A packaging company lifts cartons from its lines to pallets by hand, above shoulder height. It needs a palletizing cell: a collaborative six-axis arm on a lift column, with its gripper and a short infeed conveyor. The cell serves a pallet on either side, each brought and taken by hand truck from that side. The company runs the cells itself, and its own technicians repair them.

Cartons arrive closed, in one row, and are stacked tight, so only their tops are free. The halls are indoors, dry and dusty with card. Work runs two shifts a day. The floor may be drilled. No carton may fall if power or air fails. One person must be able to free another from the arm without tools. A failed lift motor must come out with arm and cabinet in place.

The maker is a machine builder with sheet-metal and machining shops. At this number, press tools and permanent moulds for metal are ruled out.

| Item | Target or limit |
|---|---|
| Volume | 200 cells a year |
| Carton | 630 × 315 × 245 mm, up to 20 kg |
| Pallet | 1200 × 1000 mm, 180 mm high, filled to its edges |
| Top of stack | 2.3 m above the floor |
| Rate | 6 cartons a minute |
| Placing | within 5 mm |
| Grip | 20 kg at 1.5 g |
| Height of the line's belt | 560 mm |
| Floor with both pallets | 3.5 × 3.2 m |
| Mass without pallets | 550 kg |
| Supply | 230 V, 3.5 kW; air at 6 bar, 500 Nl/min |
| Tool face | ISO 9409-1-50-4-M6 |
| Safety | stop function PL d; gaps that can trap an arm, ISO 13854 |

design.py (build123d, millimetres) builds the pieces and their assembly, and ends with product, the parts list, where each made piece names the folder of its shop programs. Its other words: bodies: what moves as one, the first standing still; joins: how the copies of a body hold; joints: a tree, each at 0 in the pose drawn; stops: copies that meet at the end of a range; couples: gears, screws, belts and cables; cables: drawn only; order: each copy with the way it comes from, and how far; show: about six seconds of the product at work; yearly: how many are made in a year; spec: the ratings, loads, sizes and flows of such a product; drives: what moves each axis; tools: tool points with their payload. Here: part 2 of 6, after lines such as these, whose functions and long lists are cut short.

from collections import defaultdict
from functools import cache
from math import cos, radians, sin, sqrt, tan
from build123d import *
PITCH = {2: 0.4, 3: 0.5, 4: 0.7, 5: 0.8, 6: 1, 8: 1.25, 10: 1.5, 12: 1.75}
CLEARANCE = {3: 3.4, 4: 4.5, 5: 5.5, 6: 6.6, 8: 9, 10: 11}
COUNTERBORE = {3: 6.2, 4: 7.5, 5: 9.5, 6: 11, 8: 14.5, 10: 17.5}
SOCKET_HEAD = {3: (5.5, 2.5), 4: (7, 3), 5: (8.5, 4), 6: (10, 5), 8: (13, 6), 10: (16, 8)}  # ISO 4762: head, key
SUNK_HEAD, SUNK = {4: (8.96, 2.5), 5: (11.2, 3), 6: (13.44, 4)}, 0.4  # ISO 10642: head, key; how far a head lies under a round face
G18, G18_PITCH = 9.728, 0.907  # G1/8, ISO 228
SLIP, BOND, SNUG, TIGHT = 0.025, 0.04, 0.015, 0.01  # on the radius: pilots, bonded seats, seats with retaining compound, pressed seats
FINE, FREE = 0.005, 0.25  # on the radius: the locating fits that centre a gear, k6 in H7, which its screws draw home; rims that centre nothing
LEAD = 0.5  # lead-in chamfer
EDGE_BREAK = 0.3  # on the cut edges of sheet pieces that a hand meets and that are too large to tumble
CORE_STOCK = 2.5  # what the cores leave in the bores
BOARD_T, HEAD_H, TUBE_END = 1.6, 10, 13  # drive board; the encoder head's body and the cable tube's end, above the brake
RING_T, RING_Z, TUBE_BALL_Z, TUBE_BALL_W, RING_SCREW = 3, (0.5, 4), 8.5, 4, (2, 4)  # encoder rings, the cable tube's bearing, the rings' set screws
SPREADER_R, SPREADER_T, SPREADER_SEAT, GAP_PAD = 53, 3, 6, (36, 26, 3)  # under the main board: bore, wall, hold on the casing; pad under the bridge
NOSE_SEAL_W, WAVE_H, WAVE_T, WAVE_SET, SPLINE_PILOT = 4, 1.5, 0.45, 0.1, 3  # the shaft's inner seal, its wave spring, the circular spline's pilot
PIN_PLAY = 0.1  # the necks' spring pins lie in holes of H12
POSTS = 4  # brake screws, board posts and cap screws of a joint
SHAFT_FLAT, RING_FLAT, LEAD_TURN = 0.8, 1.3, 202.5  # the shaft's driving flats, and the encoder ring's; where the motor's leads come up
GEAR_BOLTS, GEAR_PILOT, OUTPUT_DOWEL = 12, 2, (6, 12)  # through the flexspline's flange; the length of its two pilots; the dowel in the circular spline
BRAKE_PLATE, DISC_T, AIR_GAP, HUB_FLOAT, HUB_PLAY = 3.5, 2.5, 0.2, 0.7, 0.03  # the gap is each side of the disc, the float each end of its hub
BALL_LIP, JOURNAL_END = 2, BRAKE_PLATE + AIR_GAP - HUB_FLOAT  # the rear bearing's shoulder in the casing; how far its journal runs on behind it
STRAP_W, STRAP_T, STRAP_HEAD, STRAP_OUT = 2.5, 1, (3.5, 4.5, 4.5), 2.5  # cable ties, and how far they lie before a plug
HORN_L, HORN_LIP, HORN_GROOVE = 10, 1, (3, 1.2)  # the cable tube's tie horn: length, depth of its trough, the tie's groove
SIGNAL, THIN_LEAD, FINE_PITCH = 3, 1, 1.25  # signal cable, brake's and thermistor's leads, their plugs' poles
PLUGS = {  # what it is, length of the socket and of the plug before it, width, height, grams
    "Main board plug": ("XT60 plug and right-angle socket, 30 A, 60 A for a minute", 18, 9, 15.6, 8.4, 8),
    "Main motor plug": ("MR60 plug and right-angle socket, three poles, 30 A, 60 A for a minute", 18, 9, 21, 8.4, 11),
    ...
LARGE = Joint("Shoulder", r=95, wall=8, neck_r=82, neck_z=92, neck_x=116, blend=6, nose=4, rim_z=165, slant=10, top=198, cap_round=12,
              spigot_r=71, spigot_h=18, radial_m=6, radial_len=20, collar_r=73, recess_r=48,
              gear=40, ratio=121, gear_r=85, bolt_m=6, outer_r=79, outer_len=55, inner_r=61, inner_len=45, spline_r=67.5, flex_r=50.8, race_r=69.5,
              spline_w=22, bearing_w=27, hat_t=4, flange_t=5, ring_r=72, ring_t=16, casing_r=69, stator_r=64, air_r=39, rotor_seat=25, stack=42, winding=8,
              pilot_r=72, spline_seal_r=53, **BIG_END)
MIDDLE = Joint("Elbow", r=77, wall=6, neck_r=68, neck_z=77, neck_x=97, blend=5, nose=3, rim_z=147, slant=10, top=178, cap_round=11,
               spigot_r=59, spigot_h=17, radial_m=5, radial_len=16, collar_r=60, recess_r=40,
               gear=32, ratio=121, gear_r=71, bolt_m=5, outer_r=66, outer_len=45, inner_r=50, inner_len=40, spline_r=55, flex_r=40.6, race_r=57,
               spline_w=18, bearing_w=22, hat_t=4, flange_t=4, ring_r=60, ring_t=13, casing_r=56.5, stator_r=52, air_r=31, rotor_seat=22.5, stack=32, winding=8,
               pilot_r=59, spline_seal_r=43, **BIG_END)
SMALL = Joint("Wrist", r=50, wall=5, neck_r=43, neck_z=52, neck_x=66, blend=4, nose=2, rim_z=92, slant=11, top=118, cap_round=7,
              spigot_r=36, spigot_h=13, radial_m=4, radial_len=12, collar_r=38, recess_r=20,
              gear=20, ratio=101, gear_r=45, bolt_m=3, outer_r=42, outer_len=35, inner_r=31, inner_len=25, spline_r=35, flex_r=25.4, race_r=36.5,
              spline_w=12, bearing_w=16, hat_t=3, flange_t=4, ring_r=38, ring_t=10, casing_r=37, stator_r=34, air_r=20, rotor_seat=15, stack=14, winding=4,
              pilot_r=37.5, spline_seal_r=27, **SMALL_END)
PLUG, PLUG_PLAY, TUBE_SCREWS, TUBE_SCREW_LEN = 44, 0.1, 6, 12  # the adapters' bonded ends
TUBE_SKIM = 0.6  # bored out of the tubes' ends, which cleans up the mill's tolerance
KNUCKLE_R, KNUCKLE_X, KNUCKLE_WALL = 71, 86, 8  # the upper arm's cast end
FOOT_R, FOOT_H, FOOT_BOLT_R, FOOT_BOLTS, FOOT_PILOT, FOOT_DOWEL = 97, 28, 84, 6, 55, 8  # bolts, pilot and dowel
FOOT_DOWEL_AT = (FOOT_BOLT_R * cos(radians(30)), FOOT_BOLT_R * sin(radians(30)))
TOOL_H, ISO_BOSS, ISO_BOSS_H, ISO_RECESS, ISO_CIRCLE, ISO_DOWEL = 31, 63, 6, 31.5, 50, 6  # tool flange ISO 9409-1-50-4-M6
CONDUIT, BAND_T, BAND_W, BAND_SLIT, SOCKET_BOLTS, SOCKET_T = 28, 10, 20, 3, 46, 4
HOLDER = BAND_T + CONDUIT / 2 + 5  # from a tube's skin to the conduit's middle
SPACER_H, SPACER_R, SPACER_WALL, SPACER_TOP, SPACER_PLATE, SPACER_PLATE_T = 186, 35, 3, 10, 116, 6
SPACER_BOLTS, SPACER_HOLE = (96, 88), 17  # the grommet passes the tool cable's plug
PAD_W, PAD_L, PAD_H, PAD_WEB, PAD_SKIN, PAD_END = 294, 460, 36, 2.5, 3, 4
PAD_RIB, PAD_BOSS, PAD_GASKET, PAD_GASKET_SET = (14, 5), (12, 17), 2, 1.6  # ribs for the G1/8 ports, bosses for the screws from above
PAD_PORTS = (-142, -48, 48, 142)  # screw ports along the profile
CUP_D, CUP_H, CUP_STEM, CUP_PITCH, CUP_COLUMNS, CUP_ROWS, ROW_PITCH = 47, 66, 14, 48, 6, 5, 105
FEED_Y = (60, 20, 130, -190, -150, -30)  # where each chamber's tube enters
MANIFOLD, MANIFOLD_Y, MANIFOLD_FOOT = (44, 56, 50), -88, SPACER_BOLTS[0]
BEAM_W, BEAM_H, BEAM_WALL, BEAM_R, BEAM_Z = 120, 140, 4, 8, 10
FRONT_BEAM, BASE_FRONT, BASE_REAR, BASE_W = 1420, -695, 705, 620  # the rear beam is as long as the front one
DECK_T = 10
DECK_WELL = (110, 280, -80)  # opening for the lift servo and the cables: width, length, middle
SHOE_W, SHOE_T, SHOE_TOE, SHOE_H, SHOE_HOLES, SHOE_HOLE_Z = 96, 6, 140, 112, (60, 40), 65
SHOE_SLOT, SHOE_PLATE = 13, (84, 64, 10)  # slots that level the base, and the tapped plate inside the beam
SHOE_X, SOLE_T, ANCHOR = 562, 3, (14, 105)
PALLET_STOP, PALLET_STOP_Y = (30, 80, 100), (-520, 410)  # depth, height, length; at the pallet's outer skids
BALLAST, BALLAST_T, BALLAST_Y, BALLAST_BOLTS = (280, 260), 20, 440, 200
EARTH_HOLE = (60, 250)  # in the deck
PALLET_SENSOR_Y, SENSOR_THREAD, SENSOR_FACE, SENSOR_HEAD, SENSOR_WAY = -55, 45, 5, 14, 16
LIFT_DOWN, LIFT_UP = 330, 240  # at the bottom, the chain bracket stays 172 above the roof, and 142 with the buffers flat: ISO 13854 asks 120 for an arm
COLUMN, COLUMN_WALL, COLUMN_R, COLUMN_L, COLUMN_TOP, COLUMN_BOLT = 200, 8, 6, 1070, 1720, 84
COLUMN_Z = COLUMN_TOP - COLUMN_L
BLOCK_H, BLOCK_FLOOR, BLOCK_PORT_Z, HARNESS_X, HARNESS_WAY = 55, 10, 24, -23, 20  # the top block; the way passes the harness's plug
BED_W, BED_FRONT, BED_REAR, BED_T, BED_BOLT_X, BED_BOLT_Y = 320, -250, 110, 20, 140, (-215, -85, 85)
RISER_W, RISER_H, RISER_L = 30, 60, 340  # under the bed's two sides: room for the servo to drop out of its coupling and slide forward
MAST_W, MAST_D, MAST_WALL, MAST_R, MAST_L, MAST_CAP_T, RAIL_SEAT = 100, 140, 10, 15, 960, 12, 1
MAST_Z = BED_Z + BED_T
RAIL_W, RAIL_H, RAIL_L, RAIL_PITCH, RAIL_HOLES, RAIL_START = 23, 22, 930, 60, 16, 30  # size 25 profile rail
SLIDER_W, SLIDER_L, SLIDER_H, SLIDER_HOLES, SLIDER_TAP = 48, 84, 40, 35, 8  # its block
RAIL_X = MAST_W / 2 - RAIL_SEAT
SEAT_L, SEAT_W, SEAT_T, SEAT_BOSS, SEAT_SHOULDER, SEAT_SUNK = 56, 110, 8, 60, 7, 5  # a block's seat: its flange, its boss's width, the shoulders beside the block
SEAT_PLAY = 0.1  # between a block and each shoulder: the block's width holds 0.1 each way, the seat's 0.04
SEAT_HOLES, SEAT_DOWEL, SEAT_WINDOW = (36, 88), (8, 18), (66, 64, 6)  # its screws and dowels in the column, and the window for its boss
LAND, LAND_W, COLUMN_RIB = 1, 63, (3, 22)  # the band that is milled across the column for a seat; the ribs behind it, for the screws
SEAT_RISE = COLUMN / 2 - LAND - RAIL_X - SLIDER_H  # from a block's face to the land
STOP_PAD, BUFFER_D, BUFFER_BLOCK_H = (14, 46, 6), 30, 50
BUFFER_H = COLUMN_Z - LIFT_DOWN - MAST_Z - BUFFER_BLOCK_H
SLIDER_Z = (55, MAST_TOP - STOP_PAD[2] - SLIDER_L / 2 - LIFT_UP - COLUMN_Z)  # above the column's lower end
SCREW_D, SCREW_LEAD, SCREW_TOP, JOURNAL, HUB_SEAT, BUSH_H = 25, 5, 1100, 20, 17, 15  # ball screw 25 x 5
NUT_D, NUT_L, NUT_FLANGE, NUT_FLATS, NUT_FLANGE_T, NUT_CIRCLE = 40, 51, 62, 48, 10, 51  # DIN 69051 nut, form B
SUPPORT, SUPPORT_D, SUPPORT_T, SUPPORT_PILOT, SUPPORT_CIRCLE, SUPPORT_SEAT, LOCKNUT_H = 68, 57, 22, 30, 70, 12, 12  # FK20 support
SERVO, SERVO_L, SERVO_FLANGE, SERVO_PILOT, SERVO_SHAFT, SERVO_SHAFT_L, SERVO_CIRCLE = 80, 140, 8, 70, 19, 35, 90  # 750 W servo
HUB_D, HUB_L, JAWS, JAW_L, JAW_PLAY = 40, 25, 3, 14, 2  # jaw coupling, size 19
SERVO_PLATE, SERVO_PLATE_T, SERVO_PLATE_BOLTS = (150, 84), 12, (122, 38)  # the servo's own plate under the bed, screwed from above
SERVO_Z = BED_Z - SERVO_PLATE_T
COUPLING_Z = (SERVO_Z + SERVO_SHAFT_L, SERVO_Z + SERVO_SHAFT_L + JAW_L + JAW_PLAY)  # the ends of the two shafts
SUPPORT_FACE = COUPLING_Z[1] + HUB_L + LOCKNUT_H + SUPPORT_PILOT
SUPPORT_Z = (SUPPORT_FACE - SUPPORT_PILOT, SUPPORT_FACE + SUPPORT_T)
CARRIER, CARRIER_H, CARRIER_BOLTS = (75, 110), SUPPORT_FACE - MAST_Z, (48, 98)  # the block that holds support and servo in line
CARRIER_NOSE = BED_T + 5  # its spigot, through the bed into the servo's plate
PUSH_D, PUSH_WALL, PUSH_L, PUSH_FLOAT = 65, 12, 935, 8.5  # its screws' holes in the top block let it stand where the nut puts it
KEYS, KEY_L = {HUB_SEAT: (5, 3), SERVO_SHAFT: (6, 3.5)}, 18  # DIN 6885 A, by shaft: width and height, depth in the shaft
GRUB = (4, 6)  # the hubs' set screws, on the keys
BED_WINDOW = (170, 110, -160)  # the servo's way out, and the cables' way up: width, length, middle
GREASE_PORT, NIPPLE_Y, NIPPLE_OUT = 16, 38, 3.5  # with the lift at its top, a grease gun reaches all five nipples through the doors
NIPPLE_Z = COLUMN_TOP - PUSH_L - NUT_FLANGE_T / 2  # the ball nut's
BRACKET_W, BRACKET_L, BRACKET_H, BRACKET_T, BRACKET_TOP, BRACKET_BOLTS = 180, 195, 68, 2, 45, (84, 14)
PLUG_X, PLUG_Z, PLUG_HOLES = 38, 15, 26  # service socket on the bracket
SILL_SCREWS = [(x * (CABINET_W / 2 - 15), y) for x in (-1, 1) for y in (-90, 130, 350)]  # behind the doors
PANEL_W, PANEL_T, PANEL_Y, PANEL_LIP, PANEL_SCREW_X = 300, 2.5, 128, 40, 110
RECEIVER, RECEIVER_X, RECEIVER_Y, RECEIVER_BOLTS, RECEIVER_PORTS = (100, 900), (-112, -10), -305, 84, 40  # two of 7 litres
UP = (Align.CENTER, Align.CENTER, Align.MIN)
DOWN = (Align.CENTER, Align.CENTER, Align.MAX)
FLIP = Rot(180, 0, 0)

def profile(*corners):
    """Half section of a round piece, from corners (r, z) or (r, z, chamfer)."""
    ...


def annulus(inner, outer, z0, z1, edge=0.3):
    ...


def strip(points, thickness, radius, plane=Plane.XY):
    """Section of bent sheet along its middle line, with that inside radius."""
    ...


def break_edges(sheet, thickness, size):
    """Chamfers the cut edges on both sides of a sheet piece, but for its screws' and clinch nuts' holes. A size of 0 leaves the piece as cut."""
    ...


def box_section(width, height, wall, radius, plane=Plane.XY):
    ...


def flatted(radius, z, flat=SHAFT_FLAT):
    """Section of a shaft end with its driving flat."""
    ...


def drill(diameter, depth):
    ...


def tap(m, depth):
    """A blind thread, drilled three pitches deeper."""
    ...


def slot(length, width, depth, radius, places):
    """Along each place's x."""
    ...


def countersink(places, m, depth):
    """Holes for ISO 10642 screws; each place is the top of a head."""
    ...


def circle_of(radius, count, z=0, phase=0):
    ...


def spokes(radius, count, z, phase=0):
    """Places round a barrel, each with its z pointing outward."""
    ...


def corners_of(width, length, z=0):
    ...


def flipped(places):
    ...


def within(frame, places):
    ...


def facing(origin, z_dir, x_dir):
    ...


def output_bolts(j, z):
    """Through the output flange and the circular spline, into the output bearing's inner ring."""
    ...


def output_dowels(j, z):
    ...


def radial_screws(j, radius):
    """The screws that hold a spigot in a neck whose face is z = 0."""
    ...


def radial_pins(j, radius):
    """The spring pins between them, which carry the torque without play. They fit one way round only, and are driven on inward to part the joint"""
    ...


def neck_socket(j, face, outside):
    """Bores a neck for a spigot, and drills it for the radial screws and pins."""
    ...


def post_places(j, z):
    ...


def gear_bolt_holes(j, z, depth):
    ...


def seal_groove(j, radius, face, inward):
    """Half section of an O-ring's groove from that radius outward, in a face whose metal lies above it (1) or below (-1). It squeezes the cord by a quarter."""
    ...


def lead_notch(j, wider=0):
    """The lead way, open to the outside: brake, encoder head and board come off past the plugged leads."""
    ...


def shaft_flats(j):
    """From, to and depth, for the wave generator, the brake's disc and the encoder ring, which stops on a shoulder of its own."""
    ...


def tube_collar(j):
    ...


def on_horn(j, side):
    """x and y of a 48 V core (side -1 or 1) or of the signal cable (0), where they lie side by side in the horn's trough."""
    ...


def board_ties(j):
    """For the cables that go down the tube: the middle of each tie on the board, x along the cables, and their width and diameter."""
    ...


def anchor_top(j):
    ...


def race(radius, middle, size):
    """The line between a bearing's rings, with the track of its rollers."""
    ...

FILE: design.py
def make_wave_spring(j):
    """3 high when free; it presses the outer ring with 66 N, and in the wrist with 47."""
    swing = (WAVE_H - WAVE_T) / 2 + WAVE_SET
    with BuildPart() as spring:
        with BuildLine() as rims:
            for radius in (j.ball_R - 3, j.ball_R - 0.4):
                Spline(*[(radius * cos(radians(turn)), radius * sin(radians(turn)), swing * cos(radians(j.waves * turn))) for turn in range(0, 360, 15)], periodic=True)
        add(Solid.extrude(Pos(0, 0, -(WAVE_H + WAVE_T) / 2) * Face.make_surface_from_curves(*rims.edges()), (0, 0, WAVE_T)))
    return spring.part


def make_main_outer_ring(j):
    """Its recess centres the flexspline."""
    z, r, recess = j.bearing_z + 1, j.race_r + 0.05, j.hat_z - GEAR_PILOT - 0.2
    with BuildPart() as ring:
        revolve(profile((j.gear_r - SLIP, z, LEAD), (r, z), *race(r, j.bearing_z + j.bearing_w / 2, j.gear / 10), (r, recess), (j.pilot_r, recess),
                        (j.pilot_r, j.hat_z), (j.gear_r - SLIP, j.hat_z, LEAD)), Axis.Z)
        revolve(seal_groove(j, j.gear_seal_r, j.hat_z, -1), Axis.Z, mode=Mode.SUBTRACT)
        gear_bolt_holes(j, j.hat_z, j.bearing_w)
    return ring.part


def make_main_inner_ring(j):
    """Its lip centres the circular spline, and with that the output flange."""
    bore, end, lip, pilot = j.flex_r + 1, j.hat_z - 1, j.bearing_z - SPLINE_PILOT, j.spline_r - TIGHT + FINE
    with BuildPart() as ring:
        revolve(profile((bore, j.bearing_z, 0.3), (pilot, j.bearing_z), (pilot, lip, 0.3), (j.race_r, lip),
                        *race(j.race_r, j.bearing_z + j.bearing_w / 2, j.gear / 10), (j.race_r, end), (bore, end, LEAD)), Axis.Z)
        with Locations(*flipped(output_bolts(j, j.bearing_z))):
            drill(j.bolt_m, 2.5 * j.bolt_m)
    return ring.part


def make_flexspline(j):
    """Its flange has a spigot for the output bearing's outer ring, and a recess for the adapter plate's spigot."""
    skin, rim, recess, nose = j.gear / 40, j.race_r + 0.2, j.plate_z - GEAR_PILOT - 0.2, j.hat_z - GEAR_PILOT
    web = recess - 0.6
    with BuildPart() as hat:
        revolve(profile((j.flex_r - skin, j.nose_z), (j.flex_r, j.nose_z), (j.flex_r, web - skin, 1), (rim, web - skin), (rim, nose),
                        (j.pilot_r - FINE, nose, 0.3), (j.pilot_r - FINE, j.hat_z), (j.gear_r - FREE, j.hat_z, 0.3), (j.gear_r - FREE, j.plate_z, 0.3),
                        (j.pilot_r, j.plate_z, 0.3), (j.pilot_r, recess), (rim, recess), (rim, web), (j.flex_r - skin, web, 1 + skin / 2)), Axis.Z)
        gear_bolt_holes(j, j.plate_z, j.hat_t)
    return hat.part


def make_circular_spline(j):
    """At J1 to J3 the output's dowel is pressed into it, down to its hole's floor."""
    with BuildPart() as spline:
        revolve(annulus(j.flex_r + 0.1, j.spline_r - TIGHT, j.spline_z, j.bearing_z), Axis.Z)
        revolve(seal_groove(j, j.spline_seal_r, j.bearing_z, -1), Axis.Z, mode=Mode.SUBTRACT)
        with Locations(*output_bolts(j, j.bearing_z)):
            drill(CLEARANCE[j.bolt_m], j.spline_w)
        for dowel in flipped(output_dowels(j, j.spline_z)):
            with Locations(dowel):
                drill(OUTPUT_DOWEL[0] - 2 * TIGHT, OUTPUT_DOWEL[1] / 2)
    return spline.part


def make_o_ring(j, radius):
    with BuildPart() as ring:
        Torus(radius + j.cord / 2, j.cord / 2)
    return ring.part


def make_snap_ring(j):
    """Of flat wire, without ears."""
    floor, thickness, width = j.snap
    with BuildPart() as ring:
        revolve(annulus(floor, floor + width, 0, thickness, None), Axis.Z, 350)
    return ring.part


def make_wave_generator(j):
    """The cam with its flexible bearing, and two threads for a puller."""
    r, end = j.flex_r - j.gear / 40 - 0.1, shaft_flats(j)[0][1]
    track = [(0.88 * r, j.nose_z), (0.88 * r, j.nose_z + 1.5), (0.76 * r, j.nose_z + 1.5), (0.76 * r, j.nose_z)]
    with BuildPart() as cam:
        revolve(profile((0, j.nose_z), *track[::-1], (r, j.nose_z, LEAD), (r, end, LEAD), (0, end)), Axis.Z)
        extrude(flatted(j.hub_r, j.nose_z), j.spline_w, mode=Mode.SUBTRACT)
        with Locations(*circle_of(j.hub_r + j.post_m + 0.5, 2, end, 90)):
            drill(j.post_m - PITCH[j.post_m], j.spline_w)
    return cam.part


def make_lip_seal(shaft_r, seat_r, width):
    with BuildPart() as seal:
        revolve(profile((seat_r, 0, 0.3), (seat_r, width), (seat_r - 1.2, width), (seat_r - 1.2, 1.2), (shaft_r + 1.5, 1.2), (shaft_r + 1.2, width - 0.5),
                        (shaft_r - 0.04, width - 1), (shaft_r - 0.04, width - 1.6), (shaft_r + 0.8, 0)), Axis.Z)
    return seal.part


def make_shaft_seal(j):
    return make_lip_seal(j.ball_r, j.lip_R, j.lip_w)


def make_output_seal(j):
    return make_lip_seal(j.collar_r, j.gear_r, j.seal_w)


def make_nose_seal(j):
    return make_lip_seal(j.nose_r, j.nose_R, NOSE_SEAL_W)


def brake_seat(j):
    return j.brake_h - j.post_m - 0.2


def make_brake(j):
    """Spring-applied, drawn as lifted: pressure plate, which also holds the rear bearing's outer ring, and the magnet with its armature behind the disc."""
    disc_r, bore, lip, armature = j.post_r - j.post_m - 0.5, j.hub_r + 2.5, j.ball_R - BALL_LIP, BRAKE_PLATE + DISC_T + 2 * AIR_GAP
    with BuildPart() as brake:
        revolve(profile((lip, 0), (j.brake_r, 0, LEAD), (j.brake_r, j.brake_h, LEAD), (bore, j.brake_h), (bore, armature), (disc_r, armature),
                        (disc_r, BRAKE_PLATE), (lip, BRAKE_PLATE)), Axis.Z)
        with Locations(*circle_of(j.post_r, POSTS, j.brake_h)):
            drill(COUNTERBORE[j.post_m], j.brake_h - brake_seat(j))
            drill(CLEARANCE[j.post_m], j.brake_h)
        with Locations(*post_places(j, j.brake_h)):
            drill(j.post_m, 2.5 * j.post_m)
        extrude(lead_notch(j), j.brake_h, mode=Mode.SUBTRACT)
    return brake.part


def make_brake_disc(j):
    """Its hub slides on the shaft's flat, clear of the journal's end and of the encoder ring: the armature pushes it onto the pressure plate, and both faces rub."""
    disc_r, hub, face, end = j.post_r - j.post_m - 1, j.hub_r + 2.2, BRAKE_PLATE + AIR_GAP, j.brake_h + RING_Z[0] - HUB_FLOAT
    with BuildPart() as disc:
        revolve(profile((0, face), (disc_r, face), (disc_r, face + DISC_T), (hub, face + DISC_T), (hub, end), (0, end)), Axis.Z)
        extrude(flatted(j.hub_r + HUB_PLAY, 0), end, mode=Mode.SUBTRACT)
    return disc.part


def ring_screw(radius, k):
    """Of the motor's (0) or the output's (1) encoder ring."""
    return spokes(radius, 1, RING_Z[k] + RING_T / 2)[0]


def make_motor_encoder(j):
    with BuildPart() as ring:
        with Locations((0, 0, RING_Z[0])):
            Cylinder(j.hub_r + 10, RING_T, align=UP)
        extrude(flatted(j.hub_r, 0, RING_FLAT), 5, mode=Mode.SUBTRACT)
        with Locations(ring_screw(j.hub_r + 10, 0)):
            drill(RING_SCREW[0], 12)
    return ring.part


def make_output_encoder(j):
    with BuildPart() as ring:
        revolve(annulus(j.tube_r, j.hub_r + 3, RING_Z[1], RING_Z[1] + RING_T), Axis.Z)
        with Locations(ring_screw(j.hub_r + 3, 1)):
            drill(RING_SCREW[0], j.hub_r + 4 - j.tube_r)
    return ring.part


def make_encoder_head(j):
    """Reads both rings, and holds the cable tube's bearing. In the wrist its four legs carry the drive board."""
    room, seat, boss, top, ceiling = j.hub_r + 11, j.tube_R - TIGHT / 2, j.tube_R + 2.5, TUBE_BALL_Z + TUBE_BALL_W, RING_Z[1] + RING_T + 0.5
    with BuildPart() as head:
        revolve(profile((room, 0), (j.brake_r, 0), (j.brake_r, HEAD_H, LEAD), (boss, HEAD_H), (boss, top), (seat, top, 0.3), (seat, TUBE_BALL_Z),
                        (seat - 1, TUBE_BALL_Z), (seat - 1, ceiling), (j.hub_r + 4, ceiling), (j.hub_r + 4, RING_Z[1]), (room, RING_Z[1])), Axis.Z)
        with Locations(*post_places(j, j.board_h)):
            if j is SMALL:
                Cylinder(j.post_m, j.board_h - HEAD_H, align=DOWN)
            drill(CLEARANCE[j.post_m], j.board_h)
        extrude(lead_notch(j), HEAD_H, mode=Mode.SUBTRACT)
    return head.part


def make_gap_pad():
    """3.5 thick, drawn as squeezed."""
    with BuildPart() as pad:
        Box(*GAP_PAD, align=UP)
    return pad.part


def make_plug(name):
    """Right-angle socket with its keyed plug in it."""
    _, socket, proud, width, height, _ = PLUGS[name]
    with BuildPart() as plug:
        with Locations((-proud - socket / 2, 0)):
            Box(socket, width, height, align=UP)
        with Locations((-proud / 2, 0, 0.1)):
            Box(proud, width - 0.2 - 2 * ("JST" in PLUGS[name][0]), height - 0.2, align=UP)
    return plug.part


def make_cable_tie(bundle, head):
    """Drawn tight round a sketch of what it holds, with its tail cut off. head: the place of the lock, x outward."""
    with BuildPart() as tie:
        extrude(offset(bundle, STRAP_T, mode=Mode.PRIVATE), STRAP_W / 2, both=True)
        extrude(bundle, STRAP_W, both=True, mode=Mode.SUBTRACT)
        with Locations(head * Pos(STRAP_T / 2, 0)):
            Box(*STRAP_HEAD, align=(Align.MIN, Align.CENTER, Align.CENTER))
    return tie.part


def make_board_tie(j, use):
    """Round a pad of the cable anchor and the cables under it; y is up from their middle."""
    place, width, diameter = board_ties(j)[use]
    top = anchor_top(j) - place.position.Z
    with BuildSketch() as bundle:
        with Locations((0, top)):
            Rectangle(width, top + diameter / 2, align=(Align.CENTER, Align.MAX))
        fillet(bundle.vertices().group_by(Axis.Y)[0], diameter / 2 - 0.1)
    return make_cable_tie(bundle.sketch, Pos(width / 2, top - STRAP_HEAD[1] / 2) if use != "tube" else Pos(-width / 2, top - STRAP_HEAD[1] / 2) * Rot(0, 0, 180))


def make_horn_tie(j):
    """Round the cable tube's horn and the harness in its trough."""
    radius, face, (x, y) = tube_collar(j) - HORN_GROOVE[1], j.tube_bore - HORN_LIP, on_horn(j, 1)
    edge, top, corner = sqrt(radius ** 2 - face ** 2), min(x - j.core / 2, j.tube_bore - SIGNAL), y + j.core / 4
    with BuildSketch() as bundle:
        with BuildLine():
            ThreePointArc((face, -edge), (radius, 0), (face, edge))
            Polyline((face, edge), (top, corner), (top, -corner), (face, -edge))
        make_face()
    return make_cable_tie(bundle.sketch, Pos(top, 0) * Rot(0, 0, 180))


def make_post(j):
    """Hexagon spacer bolt, male and female."""
    with BuildPart() as post:
        with BuildSketch():
            RegularPolygon(SOCKET_HEAD[j.post_m][0] / 2, 6, major_radius=False)
        extrude(amount=j.post_h)
        Cylinder(j.post_m / 2, j.stud, align=DOWN)
        with Locations((0, 0, j.post_h)):
            drill(j.post_m, j.cap_screw - 1)
    return post.part


# ================================================================ links
def make_arm_foot():
    with BuildPart() as foot:
        revolve(profile((FOOT_PILOT - 10, -4, 1), (FOOT_PILOT - SLIP, -4, LEAD), (FOOT_PILOT - SLIP, 0), (FOOT_R, 0, LEAD), (FOOT_R, FOOT_H, 1),
                        (LARGE.spigot_r, FOOT_H, LEAD), (LARGE.spigot_r, 5), (FOOT_PILOT - 10, 5, 1)), Axis.Z)
        neck_socket(LARGE, Pos(0, 0, FOOT_H), FOOT_R)
        with Locations(*circle_of(FOOT_BOLT_R, FOOT_BOLTS, FOOT_H)):
            drill(10, FOOT_H)
        with Locations(Pos(*FOOT_DOWEL_AT) * FLIP):
            drill(FOOT_DOWEL + 0.02, 12)
    return foot.part


def tube_screws(radius, z):
    return spokes(radius, TUBE_SCREWS, z, 30)


def make_flare(j, tube_r, wall, m, lip, flare, sleeve_r, length):
    """End adapter of a link: a spigot for the neck, the flared collar, and a plug that is bonded and screwed into the tube."""
    spigot, plug, end = j.spigot_r - SLIP, tube_r - wall + TUBE_SKIM - PLUG_PLAY, length + PLUG
    narrow = min(tube_r - wall - 8, j.spigot_r - 2 * j.radial_m)
    wide = j.spigot_r - 2 * j.radial_m
    collar = [(max(j.neck_r, sleeve_r), 0, LEAD), (j.neck_r, lip), (sleeve_r, lip + flare)] if j.neck_r > sleeve_r else [(j.neck_r, 0), (sleeve_r, lip), (sleeve_r, length)]
    sleeve = [(sleeve_r, length - 4), (tube_r, length)] if sleeve_r > tube_r else []
    inside = [(narrow, length), (sleeve_r - 8, lip + flare)] if sleeve_r > tube_r else [(narrow, length)]
    bore = [*inside, (wide, 0)] if wide > narrow else []
    with BuildPart() as adapter:
        revolve(profile((wide, -j.spigot_h, 1), (spigot, -j.spigot_h, 1), (spigot, 0), *collar, *sleeve, (plug, length), (plug, end, 1), (narrow, end, 1),
                        *bore), Axis.Z)
        with Locations(*radial_screws(j, spigot)):
            drill(j.radial_m, spigot - wide + 1)
        with Locations(*radial_pins(j, spigot)):
            drill(j.radial_m + PIN_PLAY, spigot - wide + 3)
        with Locations(*tube_screws(plug, length + PLUG / 2)):
            drill(m, plug - narrow + 1)
    return adapter.part


def tube_ends(radius, length):
    return tube_screws(radius - SUNK, PLUG / 2) + tube_screws(radius - SUNK, length - PLUG / 2)


def make_link_tube(radius, wall, m, length):
    with BuildPart() as tube:
        with BuildSketch():
            Circle(radius)
            Circle(radius - wall, mode=Mode.SUBTRACT)
        extrude(amount=length)
        with Locations(Pos(0, 0, length), FLIP):  # faced, and bored for the plugs
            drill(2 * (radius - wall + TUBE_SKIM), PLUG + 1)
        countersink(tube_ends(radius, length), m, wall + 1)
    return tube.part


KNUCKLE_NECKS = (facing((KNUCKLE_X, 0, 0), (1, 0, 0), (0, 0, 1)), Pos(0, 0, KNUCKLE_X))  # to the upper arm, to J3


def knuckle_form(ball, neck, over):
    with BuildPart() as form:
        Sphere(ball, rotation=(90, 0, 45))
        for face in KNUCKLE_NECKS:
            with Locations(face * Pos(0, 0, over)):
                Cylinder(neck, KNUCKLE_X + over, align=DOWN)
    return form.part


def knuckle_room(over):
    return knuckle_form(KNUCKLE_R - KNUCKLE_WALL, MIDDLE.spigot_r - CORE_STOCK, over)


def make_knuckle():
    """The upper arm's rounded end, on which J3 sits."""
    with BuildPart() as knuckle:
        add(knuckle_form(KNUCKLE_R, MIDDLE.neck_r, 0))
        add(knuckle_room(1), mode=Mode.SUBTRACT)
        for face in KNUCKLE_NECKS:
            neck_socket(MIDDLE, face, MIDDLE.neck_r)
    return knuckle.part


def iso_bolts(z):
    return circle_of(ISO_CIRCLE / 2, 4, z, 45)


def make_tool_flange():
    """Takes J6's output; its lower face is ISO 9409-1-50-4-M6."""
    j = SMALL
    with BuildPart() as flange:
        revolve(profile((j.spigot_r, 0, LEAD), (j.neck_r, 0, LEAD), (j.neck_r, ISO_BOSS_H - TOOL_H, 2), (ISO_BOSS / 2 - SLIP, ISO_BOSS_H - TOOL_H),
                        (ISO_BOSS / 2 - SLIP, -TOOL_H, LEAD),
                        (ISO_RECESS / 2, -TOOL_H, LEAD), (ISO_RECESS / 2, -j.spigot_h - 1), (j.spigot_r, -j.spigot_h - 1)), Axis.Z)
        neck_socket(j, Pos(), j.neck_r)
        with Locations(*flipped(iso_bolts(-TOOL_H))):
            drill(6, TOOL_H - j.spigot_h)
        with Locations(Pos(ISO_CIRCLE / 2, 0, -TOOL_H) * FLIP):
            drill(ISO_DOWEL + 0.02, 9)
    return flange.part


def band_screw(radius):
    return facing((BAND_SLIT / 2 + 6, -radius - BAND_T - 5, 0), (1, 0, 0), (0, 0, 1))


def make_band(radius):
    """Slit band with the conduit's holder on +y."""
    with BuildPart() as band:
        with BuildSketch():
            Circle(radius + BAND_T)
            with Locations((0, -radius - BAND_T)):
                RectangleRounded(BAND_SLIT + 12, 24, 2)
            with Locations((0, radius + BAND_T)):
                Rectangle(CONDUIT, 2 * BAND_T)
            Circle(radius, mode=Mode.SUBTRACT)
            with Locations((0, -radius - BAND_T)):
                Rectangle(BAND_SLIT, 40, mode=Mode.SUBTRACT)
        extrude(amount=BAND_W / 2, both=True)
        with Locations((0, radius + HOLDER)):
            Cylinder(CONDUIT / 2 + 6, 2 * BAND_W)
            Cylinder(CONDUIT / 2 + 1, 2 * BAND_W, mode=Mode.SUBTRACT)
        with Locations(band_screw(radius)):
            drill(CLEARANCE[5], 7)
            drill(5, BAND_SLIT + 12)
    return band.part


def socket_screws(z):
    return [Pos(x * SOCKET_BOLTS / 2, 0, z) for x in (-1, 1)]


def make_conduit_socket():
    with BuildPart() as socket:
        revolve(profile((10, 0), (18, 0), (18, 34, 2), (CONDUIT / 2 + 0.5, 34), (CONDUIT / 2 + 0.5, 6), (10, 6)), Axis.Z)
        with BuildSketch():
            SlotOverall(SOCKET_BOLTS + 10, 36)
            Circle(10, mode=Mode.SUBTRACT)
            with Locations(*socket_screws(0)):
                Circle(CLEARANCE[4] / 2, mode=Mode.SUBTRACT)
        extrude(amount=SOCKET_T)
    return socket.part


def make_grommet(hole, wall):
    r, bore = hole / 2, hole / 2 - 3
    with BuildPart() as grommet:
        revolve(profile((bore, 2, LEAD), (r + 2.5, 2, 1), (r + 2.5, 0), (r, 0), (r, -wall), (r + 1.4, -wall), (r, -wall - 2), (bore, -wall - 2, LEAD)), Axis.Z)
    return grommet.part


# ================================================================ gripper
def make_spacer_head():
    """Its top mates with ISO 9409-1-50-4-M6."""
    with BuildPart() as head:
        revolve(profile((10, 4, LEAD), (ISO_RECESS / 2 - SLIP, 4, LEAD), (ISO_RECESS / 2 - SLIP, 0), (SPACER_R, 0, LEAD), (SPACER_R, -SPACER_TOP, LEAD),
                        (10, -SPACER_TOP, LEAD)), Axis.Z)
        with Locations(*iso_bolts(0)):
            drill(CLEARANCE[6], SPACER_TOP)
        with Locations((ISO_CIRCLE / 2, 0)):
            drill(ISO_DOWEL - 0.02, SPACER_TOP)
    return head.part


SPACER_TUBE = SPACER_H - SPACER_TOP - SPACER_PLATE_T
SPACER_PORT = facing((0, 0, SPACER_TUBE - 50), (-sin(radians(60)), -cos(radians(60)), 0), (0, 0, 1)) * Pos(0, 0, SPACER_R)


def make_spacer_tube():
    with BuildPart() as tube:
        with BuildSketch():
            Circle(SPACER_R)
            Circle(SPACER_R - SPACER_WALL, mode=Mode.SUBTRACT)
        extrude(amount=SPACER_TUBE)
        with Locations(SPACER_PORT):  # the tool cable's way out
            drill(SPACER_HOLE + 0.5, 2 * SPACER_WALL)
    return tube.part


def make_spacer_plate():
    with BuildPart() as plate:
        with BuildSketch():
            RectangleRounded(SPACER_PLATE, SPACER_PLATE, 12)
            Circle(SPACER_R - SPACER_WALL, mode=Mode.SUBTRACT)
            with Locations(*corners_of(*SPACER_BOLTS)):
                Circle(CLEARANCE[6] / 2, mode=Mode.SUBTRACT)
        extrude(amount=SPACER_PLATE_T)
    return plate.part


CHAMBERS = [(k - (CUP_COLUMNS - 1) / 2) * CUP_PITCH for k in range(CUP_COLUMNS)]
CUPS = [Pos(x, (k - (CUP_ROWS - 1) / 2) * ROW_PITCH, -PAD_H) for x in CHAMBERS for k in range(CUP_ROWS)]
FEEDS = [Pos(x, y) for x, y in zip(CHAMBERS, FEED_Y)]
MANIFOLD_BOLTS = [Pos(x * MANIFOLD_FOOT / 2, MANIFOLD_Y) for x in (-1, 1)]


def pad_section():
    """Six vacuum chambers, ribbed for their ports. All screws end blind in the webs, so that none opens a chamber"""
    with BuildSketch(Plane.XZ) as section:
        with Locations((0, -PAD_H / 2)):
            RectangleRounded(PAD_W, PAD_H, 1)
        with Locations(*[(x, -PAD_H / 2) for x in CHAMBERS]):
            RectangleRounded(CUP_PITCH - PAD_WEB, PAD_H - 2 * PAD_SKIN, 2, mode=Mode.SUBTRACT)
        with Locations(*[(x, z) for x in CHAMBERS for z in (-PAD_RIB[1] / 2, PAD_RIB[1] / 2 - PAD_H)]):
            RectangleRounded(*PAD_RIB, 1)
        with Locations(*[(side * SPACER_BOLTS[0] / 2, -PAD_BOSS[1] / 2) for side in (-1, 1)]):
            RectangleRounded(*PAD_BOSS, 2)
        with Locations(*[(x, -PAD_H / 2) for x in PAD_PORTS]):
            Circle(4.5)
    return section.sketch


def pad_end_screws(y):
    """Along the profile's ports, at the end that lies at y."""
    return [facing((x, y, -PAD_H / 2), (0, y, 0), (1, 0, 0)) for x in PAD_PORTS]


def make_pad():
    with BuildPart() as pad:
        extrude(pad_section(), PAD_L / 2, both=True)
        with Locations(*flipped(CUPS), *FEEDS):
            drill(G18, PAD_RIB[1] + 1)
        with Locations(*corners_of(*SPACER_BOLTS), *MANIFOLD_BOLTS):
            tap(6, 12)
        with Locations(*pad_end_screws(PAD_L / 2), *pad_end_screws(-PAD_L / 2)):
            tap(4, 12)
    return pad.part


def make_pad_end(thickness):
    """End plate of the gripper, and the gasket under it."""
    with BuildPart() as end:
        with BuildSketch():
            RectangleRounded(PAD_W + 4, PAD_H, 2)
            with Locations(*[(x, 0) for x in PAD_PORTS]):
                Circle(CLEARANCE[4] / 2, mode=Mode.SUBTRACT)
        extrude(amount=thickness)
    return end.part


def make_cup():
    """Bellows cup of two and a half folds."""
    r, waist, fold = CUP_D / 2, CUP_D / 2 - 8, (CUP_H - CUP_STEM) / 6
    outside = [(r if k % 2 else waist, -CUP_STEM - (k + 1) * fold + (0 if k == 5 else fold / 3)) for k in range(6)]
    folds = [(waist, -CUP_STEM), *outside[1:]]
    with BuildPart() as cup:
        revolve(profile((5, -CUP_STEM), *folds, (r - 2, -CUP_H), *[(x - 3, z) for x, z in folds[-2:0:-1]], (waist - 3, -CUP_STEM - 3), (5, -CUP_STEM - 3)), Axis.Z)
    return cup.part

def make_cup_stem():
    """G1/8 with a sealing ring, and the valve that shuts an uncovered cup."""
    with BuildPart() as stem:
        revolve(profile((2, 6), (G18 / 2, 6, LEAD), (G18 / 2, 0), (15, 0, 1), (15, -CUP_STEM, 1), (5.2, -CUP_STEM), (5.2, -CUP_STEM - 3), (8, -CUP_STEM - 3),
                        (6, -CUP_STEM - 6), (2, -CUP_STEM - 6)), Axis.Z)
    return stem.part


def make_fitting():
    """Straight push-in fitting, G1/8 for tube 8."""
    with BuildPart() as fitting:
        revolve(profile((3, -6), (G18 / 2, -6, LEAD), (G18 / 2, 0), (7, 0), (7, 16, 1), (6, 16), (6, 20), (4.1, 20), (4.1, 4), (3, 4)), Axis.Z)
    return fitting.part


MANIFOLD_SOCKET = Pos(0, 0, MANIFOLD[2]) * Rot(0, 0, 90)


def manifold_outlets():
    return [facing((side * MANIFOLD[0] / 2, y, 30), (side, 0, 0), (0, 1, 0)) for side in (-1, 1) for y in (17, 0, -17)]


def make_manifold():
    """Takes the conduit, shares the vacuum among six tubes, and carries the vacuum sensor."""
    with BuildPart() as manifold:
        Box(*MANIFOLD, align=UP)
        Box(MANIFOLD_FOOT + 14, 24, 6, align=UP)
        with Locations(*manifold_outlets()):
            Cylinder(7, 6, align=UP)
        with Locations(*[place * Pos(0, 0, 6) for place in manifold_outlets()]):
            drill(8.2, 22)
        with Locations((0, -MANIFOLD[1] / 2 - 6, 28)):
            Box(30, 12, 30)
        with Locations((0, 0, MANIFOLD[2])):
            drill(20, 30)
        with Locations(*within(MANIFOLD_SOCKET, socket_screws(0))):
            drill(4, 10)
        with Locations(*[Pos(place.position.X, 0, 6) for place in MANIFOLD_BOLTS]):
            drill(CLEARANCE[6], 6)
    return manifold.part


# ================================================================ base
def make_beam(length, shoes=(), sensor=None):
    """Along x, its outer side toward -y."""
    with BuildPart() as beam:
        extrude(box_section(BEAM_W, BEAM_H, BEAM_WALL, BEAM_R, Plane.YZ), length / 2, both=True)
        for x in shoes:
            with Locations(*within(Pos(x, -BEAM_W / 2, -BEAM_Z - BEAM_H / 2), shoe_screws(0))):
                drill(CLEARANCE[8], BEAM_WALL + 1)
        if sensor is not None:  # its thread, and its cable's way in the inner wall
            with Locations(facing((sensor, -BEAM_W / 2, 0), (0, -1, 0), (1, 0, 0))):
                drill(12, BEAM_WALL + 1)
            with Locations(facing((sensor, BEAM_W / 2, 0), (0, 1, 0), (1, 0, 0))):
                drill(SENSOR_WAY, BEAM_WALL + 1)
    return beam.part


def make_beam_cap():
    with BuildPart() as cap:
        with BuildSketch():
            RectangleRounded(BEAM_W, BEAM_H, BEAM_R)
            with Locations((0, 14 - BEAM_H / 2)):  # vent
                Circle(3, mode=Mode.SUBTRACT)
        extrude(amount=BEAM_WALL)
    return cap.part


BED_BOLTS = [Pos(x * BED_BOLT_X, y) for x in (-1, 1) for y in BED_BOLT_Y]
BALLAST_SCREWS = [Pos(x * BALLAST_BOLTS / 2, BALLAST_Y) for x in (-1, 1)]
RECEIVERS = [Pos(x, RECEIVER_Y) for x in RECEIVER_X]
RECEIVER_SCREWS = corners_of(RECEIVER_BOLTS, RECEIVER_BOLTS)[::3]
RECEIVER_HOLES = [receiver * screw for receiver in RECEIVERS for screw in RECEIVER_SCREWS]
PANEL_SCREWS = [Pos(x * PANEL_SCREW_X, PANEL_Y + PANEL_LIP - 14) for x in (-1, 1)]


def make_deck(edge=EDGE_BREAK):
    with BuildPart() as deck:
        with BuildSketch():
            with Locations((0, (BASE_FRONT + BASE_REAR) / 2)):
                RectangleRounded(BASE_W - 2 * BEAM_R, BASE_REAR - BASE_FRONT - 2 * BEAM_R, 6)
            with Locations((0, DECK_WELL[2])):  # this and all holes lie under the cabinet
                RectangleRounded(*DECK_WELL[:2], 12, mode=Mode.SUBTRACT)
            with Locations(*BED_BOLTS, *BALLAST_SCREWS):
                Circle(5, mode=Mode.SUBTRACT)
            with Locations(*[Pos(*place) for place in SILL_SCREWS], *PANEL_SCREWS, *RECEIVER_HOLES, Pos(*EARTH_HOLE)):
                Circle(3, mode=Mode.SUBTRACT)
        extrude(amount=DECK_T)
        break_edges(deck, DECK_T, edge)
    return deck.part


def shoe_screws(out):
    return within(facing((0, -out, SHOE_HOLE_Z), (0, -1, 0), (1, 0, 0)), corners_of(*SHOE_HOLES))


def make_shoe():
    """Floor foot; the beam's face is y = 0. The cell runs at full speed only with its four feet anchored."""
    low = SOLE_T + SHOE_T / 2
    with BuildPart() as shoe:
        extrude(strip([(-SHOE_TOE, low), (-SHOE_T / 2, low), (-SHOE_T / 2, SHOE_H)], SHOE_T, 8, Plane.YZ), SHOE_W / 2, both=True)
        chamfer(shoe.edges().filter_by(Axis.Z).group_by(Axis.Y)[0], 18)
        slot(CLEARANCE[8], SHOE_SLOT, SHOE_T, 4, shoe_screws(SHOE_T))
        with Locations((0, -ANCHOR[1], SOLE_T + SHOE_T)):
            drill(ANCHOR[0], SHOE_T)
    return shoe.part


def make_sole():
    with BuildPart() as sole:
        with BuildSketch():
            with Locations((0, -SHOE_TOE / 2 - 5)):
                RectangleRounded(SHOE_W - 6, SHOE_TOE - 22, 14)
            with Locations((0, -ANCHOR[1])):
                Circle(ANCHOR[0] / 2 + 1, mode=Mode.SUBTRACT)
        extrude(amount=SOLE_T)
    return sole.part


def make_pallet_stop():
    with BuildPart() as stop:
        extrude(box_section(PALLET_STOP[1], PALLET_STOP[0], BEAM_WALL, 6, Plane.ZX), PALLET_STOP[2] / 2, both=True)
    return stop.part


def make_ballast():
    with BuildPart() as plate:
        with BuildSketch():
            RectangleRounded(*BALLAST, 15)
            with GridLocations(BALLAST_BOLTS, 0, 2, 1):
                Circle(CLEARANCE[10] / 2, mode=Mode.SUBTRACT)
        extrude(amount=BALLAST_T)
    return plate.part


def make_barrel_sensor(thread, head):  # M12 x 1, with its locknut
    with BuildPart() as switch:
        revolve(profile((0, -thread), (6, -thread, LEAD), (6, head, LEAD), (0, head)), Axis.Z)
        with BuildSketch():
            RegularPolygon(8.5, 6, major_radius=False)
        extrude(amount=4)
    return switch.part


# ================================================================ lift: inside
BUFFERS = [Pos(x * (COLUMN / 2 - 4), 0) for x in (-1, 1)]


def make_bed():
    """Foot plate of the mast. The carrier's spigot goes down through its middle, and the servo comes up through its window."""
    with BuildPart() as bed:
        with BuildSketch():
            with Locations((0, (BED_FRONT + BED_REAR) / 2)):
                RectangleRounded(BED_W, BED_REAR - BED_FRONT, 15)
            Circle(SERVO_PILOT / 2 + 2, mode=Mode.SUBTRACT)
            with Locations((0, BED_WINDOW[2])):
                RectangleRounded(*BED_WINDOW[:2], 12, mode=Mode.SUBTRACT)
            with Locations(*BED_BOLTS):
                Circle(CLEARANCE[10] / 2, mode=Mode.SUBTRACT)
            with Locations(*corners_of(*CARRIER_BOLTS), *corners_of(*SERVO_PLATE_BOLTS)):
                Circle(CLEARANCE[6] / 2, mode=Mode.SUBTRACT)
            with Locations(*BUFFERS):
                Circle(CLEARANCE[8] / 2, mode=Mode.SUBTRACT)
        extrude(amount=BED_T)
    return bed.part


def make_riser():
    with BuildPart() as riser:
        with Locations((0, (BED_FRONT + BED_REAR) / 2)):
            Box(RISER_W, RISER_L, RISER_H, align=UP)
        with Locations(*[(0, y, RISER_H) for y in BED_BOLT_Y]):
            drill(CLEARANCE[10], RISER_H)
    return riser.part


def make_servo_plate():
    """One bore takes the servo's pilot from below and the carrier's spigot from above. z = 0 is the servo's face."""
    with BuildPart() as plate:
        with BuildSketch():
            SlotOverall(*SERVO_PLATE)
            Circle(SERVO_PILOT / 2 + SLIP, mode=Mode.SUBTRACT)
            with Locations(*servo_screws(0), *corners_of(*SERVO_PLATE_BOLTS)):
                Circle(3, mode=Mode.SUBTRACT)
        extrude(amount=SERVO_PLATE_T)
    return plate.part


RAIL_FACES = [Rot(0, 0, turn) * facing((RAIL_X, 0, 0), (1, 0, 0), (0, 0, 1)) for turn in (0, 180)]  # x up the mast, z out of it
RAIL_SCREWS = [Pos(RAIL_START + (RAIL_L - (RAIL_HOLES - 1) * RAIL_PITCH) / 2 + k * RAIL_PITCH, 0) for k in range(RAIL_HOLES)]
MAST_CAP_SCREWS = corners_of(50, MAST_D - MAST_WALL)


def make_mast():
    """The rails' seats are milled after it is welded to its bed."""
    with BuildPart() as mast:
        extrude(box_section(MAST_W, MAST_D, MAST_WALL, MAST_R), MAST_L)
        for face in RAIL_FACES:
            with BuildSketch(face * Pos(RAIL_START - 10 + MAST_L / 2, 0)):
                RectangleRounded(MAST_L, RAIL_W + 0.1, 7)
            extrude(amount=RAIL_SEAT, mode=Mode.SUBTRACT)
            with Locations(*within(face, RAIL_SCREWS)):
                drill(6, MAST_WALL)
        with Locations(grease_way(MAST_W / 2, MAST_Z)):
            drill(GREASE_PORT + 2, MAST_WALL)
        with Locations(*within(Pos(0, 0, MAST_L), MAST_CAP_SCREWS)):
            tap(5, 11)
    return mast.part


def grease_way(x, z):
    """In line with the ball nut's nipple when the lift is at its top, in a piece that then starts at z."""
    return facing((x, NIPPLE_Y, NIPPLE_Z + LIFT_UP - z), (1, 0, 0), (0, 0, 1))


def nipple(at):
    """Grease nipple, DIN 71412, on its elbow."""
    with Locations(at):
        Box(8, 8, 8)
    revolve(at * profile((0, 0), (2.2, 0), (2.2, 6), (3.2, 7), (3.2, 8.5), (1.5, 10), (0, 10)), Axis(at))


def make_mast_cap():
    """Guides the push tube; its ears stop the blocks at the top."""
    with BuildPart() as cap:
        with BuildSketch():
            RectangleRounded(2 * (RAIL_X + SLIDER_H - 2), MAST_D + 8, 20)
            Circle(PUSH_D / 2 + 1.5, mode=Mode.SUBTRACT)
            with Locations(*MAST_CAP_SCREWS):
                Circle(CLEARANCE[5] / 2, mode=Mode.SUBTRACT)
        extrude(amount=MAST_CAP_T)
    return cap.part


def rail_section(play=0.0):
    half, top = RAIL_W / 2 + play, RAIL_H + play
    side = [(half, 0), (half, 7), (half - 3, 10), (half - 3, 13), (half, 16), (half, top - 2), (half - 2, top)]
    return Plane.YZ * Face(Wire.make_polygon(side + [(-y, z) for y, z in side[::-1]]))


def make_rail():
    with BuildPart() as rail:
        extrude(Pos(RAIL_START, 0) * rail_section(), RAIL_L, dir=(1, 0, 0))
        with Locations(*within(Pos(0, 0, RAIL_H), RAIL_SCREWS)):
            drill(11, 9)
            drill(7, RAIL_H)
    return rail.part


def make_slider():
    with BuildPart() as slider:
        with Locations((0, 0, SLIDER_H)):
            Box(58, SLIDER_W, SLIDER_H - 5.5, align=DOWN)
        with Locations((0, 0, SLIDER_H - 1)):
            Box(SLIDER_L, SLIDER_W - 2, SLIDER_H - 6.5, align=DOWN)
        nipple(Pos(SLIDER_L / 2 + NIPPLE_OUT, 0, SLIDER_H - 12))
        extrude(rail_section(0.04), SLIDER_L, both=True, mode=Mode.SUBTRACT)
        with Locations(*corners_of(SLIDER_HOLES, SLIDER_HOLES, SLIDER_H)):
            tap(6, SLIDER_TAP)
    return slider.part


def seat_dowels(z):
    return [Pos(0, y * SEAT_HOLES[1] / 2, z) for y in (-1, 1)]


def make_guide_seat():
    """Goes in through a window of the column. A guide block is screwed between its shoulders, and its flange is screwed and dowelled to the column's milled land.
    z = 0 is the block's face. J1's brake stop puts 5.5 kN across a block: 55 MPa across the dowels, and 14 on a shoulder if the block slips that far."""
    back = SEAT_RISE + SEAT_T
    with BuildPart() as seat:
        with Locations((0, 0, back)):
            Box(SEAT_L, SEAT_W, SEAT_T, align=DOWN)
            Box(SEAT_L, SEAT_BOSS, back + SEAT_SHOULDER, align=DOWN)
        Box(SEAT_L, SLIDER_W + 2 * SEAT_PLAY, SEAT_SHOULDER, align=DOWN, mode=Mode.SUBTRACT)
        with Locations(*corners_of(SLIDER_HOLES, SLIDER_HOLES, back)):
            drill(COUNTERBORE[6], SEAT_SUNK)
            drill(CLEARANCE[6], back)
        with Locations(*corners_of(*SEAT_HOLES, back)):
            drill(CLEARANCE[6], SEAT_T)
        with Locations(*seat_dowels(back)):
            drill(SEAT_DOWEL[0] - 2 * TIGHT, SEAT_T)
    return seat.part


def make_stop_pad():
    with BuildPart() as pad:
        Box(*STOP_PAD, align=DOWN)
    return pad.part


def make_buffer_block():
    """Carries a buffer, and is screwed to the bed from below. It goes on after the rails, whose lowest screws lie behind it."""
    with BuildPart() as block:
        revolve(profile((0, 0), (BUFFER_D / 2, 0, LEAD), (BUFFER_D / 2, BUFFER_BLOCK_H, LEAD), (0, BUFFER_BLOCK_H)), Axis.Z)
        with Locations(Pos(0, 0, BUFFER_BLOCK_H), FLIP):
            tap(8, 17)
    return block.part


def make_buffer():
    with BuildPart() as buffer:
        revolve(profile((0, -16), (4, -16, LEAD), (4, 0), (BUFFER_D / 2, 0), (BUFFER_D / 2, BUFFER_H, 2), (0, BUFFER_H)), Axis.Z)
    return buffer.part


SUPPORT_SCREWS = circle_of(SUPPORT_CIRCLE / 2, 4, 0, 45)


def make_carrier():
    """The support's bore and the spigot for the servo's plate are turned in one set-up. It goes down the mast with the spindle, and is screwed to the bed from below."""
    with BuildPart() as carrier:
        Box(*CARRIER, CARRIER_H, align=UP)
        revolve(profile((0, -CARRIER_NOSE), (SERVO_PILOT / 2, -CARRIER_NOSE, 1), (SERVO_PILOT / 2, 0), (0, 0)), Axis.Z)
        with Locations((0, 0, CARRIER_H)):
            drill(SUPPORT_D + 2 * SLIP, CARRIER_H + CARRIER_NOSE)
        with Locations(*within(Pos(0, 0, CARRIER_H), SUPPORT_SCREWS), *flipped(corners_of(*CARRIER_BOLTS))):
            tap(6, 18)
    return carrier.part


def support_core(play=0.0):
    """Inner rings and spacers of the paired angular-contact bearings."""
    (low, high), r = SUPPORT_Z, 16 + play
    return [(r, low), *race(r, low + 17, 4), *race(r, high - 17, 4), (r, high)]


def make_support():
    low, high = SUPPORT_Z
    with BuildPart() as support:
        revolve(profile(*support_core(0.05), (SUPPORT_D / 2, high, 1), (SUPPORT_D / 2, low, 1)), Axis.Z)
        with BuildSketch(Plane.XY.offset(SUPPORT_FACE)):
            RectangleRounded(SUPPORT, SUPPORT, 8)
            Circle(SUPPORT_D / 2 - 1, mode=Mode.SUBTRACT)
        extrude(amount=SUPPORT_T)
        with Locations(*within(Pos(0, 0, high), SUPPORT_SCREWS)):
            drill(COUNTERBORE[6], SUPPORT_T - SUPPORT_SEAT)
            drill(CLEARANCE[6], SUPPORT_T)
    return support.part


def make_support_core():
    with BuildPart() as core:
        revolve(profile(*support_core(), (JOURNAL / 2, SUPPORT_Z[1]), (JOURNAL / 2, SUPPORT_Z[0])), Axis.Z)
    return core.part


SERVO_AT = Pos(0, 0, SERVO_Z) * Rot(0, 180, 0)
HUBS = {SERVO_SHAFT: Pos(0, 0, COUPLING_Z[0]), HUB_SEAT: Pos(0, 0, COUPLING_Z[1]) * Rot(0, 0, 180) * FLIP}  # by shaft; z points out of its end


def key_seat(shaft):
    """The floor of the keyway, from a shaft's end; x along the shaft."""
    return facing((shaft / 2 - KEYS[shaft][1], 0, -HUB_L / 2), (1, 0, 0), (0, 0, 1))


def make_key(shaft, play=0.0):
    size = KEYS[shaft][0]
    with BuildPart() as key:
        with BuildSketch():
            SlotOverall(KEY_L + play, size + play)
        extrude(amount=size)
    return key.part


def make_ball_screw():
    """With machined ends: M20 x 1 for the locknut, a keyway for the coupling, a tapped pin for the guide bush."""
    r, end = SCREW_D / 2, COUPLING_Z[1]
    with BuildPart() as screw:
        revolve(profile((0, end), (HUB_SEAT / 2, end, LEAD), (HUB_SEAT / 2, end + HUB_L), (JOURNAL / 2, end + HUB_L, LEAD),
                        (JOURNAL / 2, SUPPORT_Z[1]), (r, SUPPORT_Z[1]),
                        (r, SCREW_TOP - BUSH_H), (JOURNAL / 2, SCREW_TOP - BUSH_H), (JOURNAL / 2, SCREW_TOP, LEAD), (0, SCREW_TOP)), Axis.Z)
        add(HUBS[HUB_SEAT] * key_seat(HUB_SEAT) * make_key(HUB_SEAT, 0.02), mode=Mode.SUBTRACT)
        with Locations((0, 0, SCREW_TOP)):
            tap(8, 13)
    return screw.part


def make_locknut():
    with BuildPart() as nut:
        Box(30, 30, LOCKNUT_H, align=DOWN)
        drill(JOURNAL, LOCKNUT_H)
    return nut.part


def make_guide_bush():
    """Keeps the screw's free end from whipping in the push tube."""
    with BuildPart() as bush:
        revolve(annulus(JOURNAL / 2 + 0.05, PUSH_D / 2 - PUSH_WALL - 0.5, 0, BUSH_H, 1), Axis.Z)
    return bush.part


def nut_screws(z):
    return [place for phase in (45, 90, 135) for place in circle_of(NUT_CIRCLE / 2, 2, z, phase)]


def push_screws(z):
    return circle_of((PUSH_D - PUSH_WALL) / 2, 4, z, 45)


def make_ball_nut():
    bore = SCREW_D / 2 + 0.05
    with BuildPart() as nut:
        revolve(profile((bore, -NUT_FLANGE_T), (NUT_FLANGE / 2, -NUT_FLANGE_T, LEAD), (NUT_FLANGE / 2, 0), (NUT_D / 2, 0), (NUT_D / 2, NUT_L - NUT_FLANGE_T, 1),
                        (bore, NUT_L - NUT_FLANGE_T)), Axis.Z)
        Box(NUT_FLATS, 2 * NUT_FLANGE, 2 * NUT_L, mode=Mode.INTERSECT)
        with Locations((11, NIPPLE_Y, -NUT_FLANGE_T / 2)):
            Cylinder(3, NIPPLE_Y - NUT_CIRCLE / 2, align=UP, rotation=(90, 0, 0))
        nipple(facing((11, NIPPLE_Y, -NUT_FLANGE_T / 2), (1, 0, 0), (0, 0, 1)))
        with Locations(*nut_screws(0)):
            drill(CLEARANCE[6], NUT_FLANGE_T)
    return nut.part


def make_push_tube():
    """Both ends are milled square."""
    with BuildPart() as tube:
        with BuildSketch():
            Circle(PUSH_D / 2)
            Circle(PUSH_D / 2 - PUSH_WALL, mode=Mode.SUBTRACT)
        extrude(amount=PUSH_L)
        with Locations(*flipped(nut_screws(0)), *push_screws(PUSH_L)):
            tap(6, 17)
    return tube.part


def servo_screws(z):
    return circle_of(SERVO_CIRCLE / 2, 4, z, 45)


def servo_rotor(play=0.0):
    r = SERVO_SHAFT / 2 + play
    return [(r, -3), (r, 20 - play), (22 + play, 20 - play), (22 + play, 80 + play), (r, 80 + play), (r, 120 + play), (0, 120 + play)]


def make_servo():
    with BuildPart() as servo:
        with BuildSketch():
            RectangleRounded(SERVO, SERVO, 6)
        extrude(amount=SERVO_L)
        Cylinder(SERVO_PILOT / 2, 3, align=DOWN)
        with Locations((0, -SERVO / 2 - 4, 100)):
            Box(36, 8, 40)
        revolve(profile((0, -3), *servo_rotor(0.04)), Axis.Z, mode=Mode.SUBTRACT)
        with Locations(*corners_of(SERVO, SERVO, SERVO_FLANGE)):
            Box(30, 30, SERVO_L, align=UP, mode=Mode.SUBTRACT)
        with Locations(*servo_screws(SERVO_FLANGE)):
            drill(CLEARANCE[6], SERVO_FLANGE)
    return servo.part


def make_servo_shaft():
    with BuildPart() as shaft:
        revolve(profile((0, -SERVO_SHAFT_L), (SERVO_SHAFT / 2, -SERVO_SHAFT_L, LEAD), *servo_rotor()[1:]), Axis.Z)
        add(SERVO_AT.inverse() * HUBS[SERVO_SHAFT] * key_seat(SERVO_SHAFT) * make_key(SERVO_SHAFT, 0.02), mode=Mode.SUBTRACT)
    return shaft.part


def grub_at(radius):
    return spokes(radius, 1, -HUB_L / 2)[0]


def sectors(inner, z0, z1, count, angle):
    """Jaws, or the spider's legs, the first of them centred on x."""
    for k in range(count):
        revolve(Rot(0, 0, 360 * k / count - angle / 2) * profile((inner, z0), (HUB_D / 2 - LEAD, z0), (HUB_D / 2 - LEAD, z1), (inner, z1)), Axis.Z, angle)


def make_hub(bore):
    """Its jaws reach between those of the other hub: should the spider fail, metal bears on metal and the brake still holds the screw."""
    with BuildPart() as hub:
        revolve(annulus(bore / 2 + SNUG, HUB_D / 2, -HUB_L, 0), Axis.Z)
        sectors(13, -1, JAW_L, JAWS, 90 / JAWS - 0.2)
        with Locations(key_seat(bore)):
            Box(HUB_L + 0.2, KEYS[bore][0] + 0.02, KEYS[bore][0] + 0.3, align=UP, mode=Mode.SUBTRACT)
        with Locations(grub_at(HUB_D / 2)):
            drill(GRUB[0], HUB_D / 2)
    return hub.part


def make_spider():
    with BuildPart() as spider:
        revolve(annulus(9, 12.8, 0, JAW_L + JAW_PLAY), Axis.Z)
        sectors(12, JAW_PLAY, JAW_L, 2 * JAWS, 90 / JAWS)
    return spider.part


# ================================================================ lift: column, top block, chain
COLUMN_BOLTS = corners_of(2 * COLUMN_BOLT, 2 * COLUMN_BOLT)
SLIDERS = [face * Pos(z, 0) * Rot(0, 0, turn) for face in RAIL_FACES for z, turn in zip(SLIDER_Z, (0, 180))]  # their nipples face each other
SEATS = [slider * Pos(0, 0, SLIDER_H) for slider in SLIDERS]
LANDS = [seat * Pos(0, 0, SEAT_RISE) for seat in SEATS]


def column_section():
    """Extrusion with corner posts for the top block, and ribs for the guide seats' screws."""
    room = COLUMN - 2 * COLUMN_WALL
    with BuildSketch() as section:
        RectangleRounded(COLUMN, COLUMN, COLUMN_R)
        Rectangle(room, room, mode=Mode.SUBTRACT)
        with Locations(*corners_of(2 * COLUMN_BOLT + 6, 2 * COLUMN_BOLT + 6)):
            RectangleRounded(24, 24, 8)
        with Locations(*corners_of(room, SEAT_HOLES[1])):
            RectangleRounded(2 * COLUMN_RIB[0], COLUMN_RIB[1], 1)
    return section.sketch


def make_column():
    """Its lands are milled true and parallel, which takes out the extrusion's tolerance and twist; they stay inside the cabinet."""
    wall = COLUMN_WALL + COLUMN_RIB[0]
    with BuildPart() as column:
        extrude(column_section(), COLUMN_L)
        with Locations(*LANDS):
            Box(LAND_W, COLUMN, LAND, align=UP, mode=Mode.SUBTRACT)
            with Locations(*corners_of(*SEAT_HOLES)):
                drill(6, wall)
            with Locations(*seat_dowels(0)):
                drill(SEAT_DOWEL[0] + 2 * TIGHT, wall)
        slot(*SEAT_WINDOW[:2], wall + LAND, SEAT_WINDOW[2], [land * Pos(0, 0, LAND) for land in LANDS])
        with Locations(grease_way(COLUMN / 2, COLUMN_Z + LIFT_UP), *[land * Pos(SLIDER_L / 2 + NIPPLE_OUT, 0, LAND) for land in LANDS]):
            drill(GREASE_PORT, wall)
        with Locations(*within(Pos(0, 0, COLUMN_L), COLUMN_BOLTS)):
            tap(10, 25)
    return column.part


def block_face(side):
    """Front (-1) or rear (1) of the top block, at its cable way."""
    return facing((0, side * COLUMN / 2, BLOCK_PORT_Z), (0, side, 0), (1, 0, 0))


BRACKET_SCREWS = within(block_face(-1) * Pos(0, PLUG_Z - BLOCK_PORT_Z), corners_of(*BRACKET_BOLTS))  # driven through the bracket's two front openings
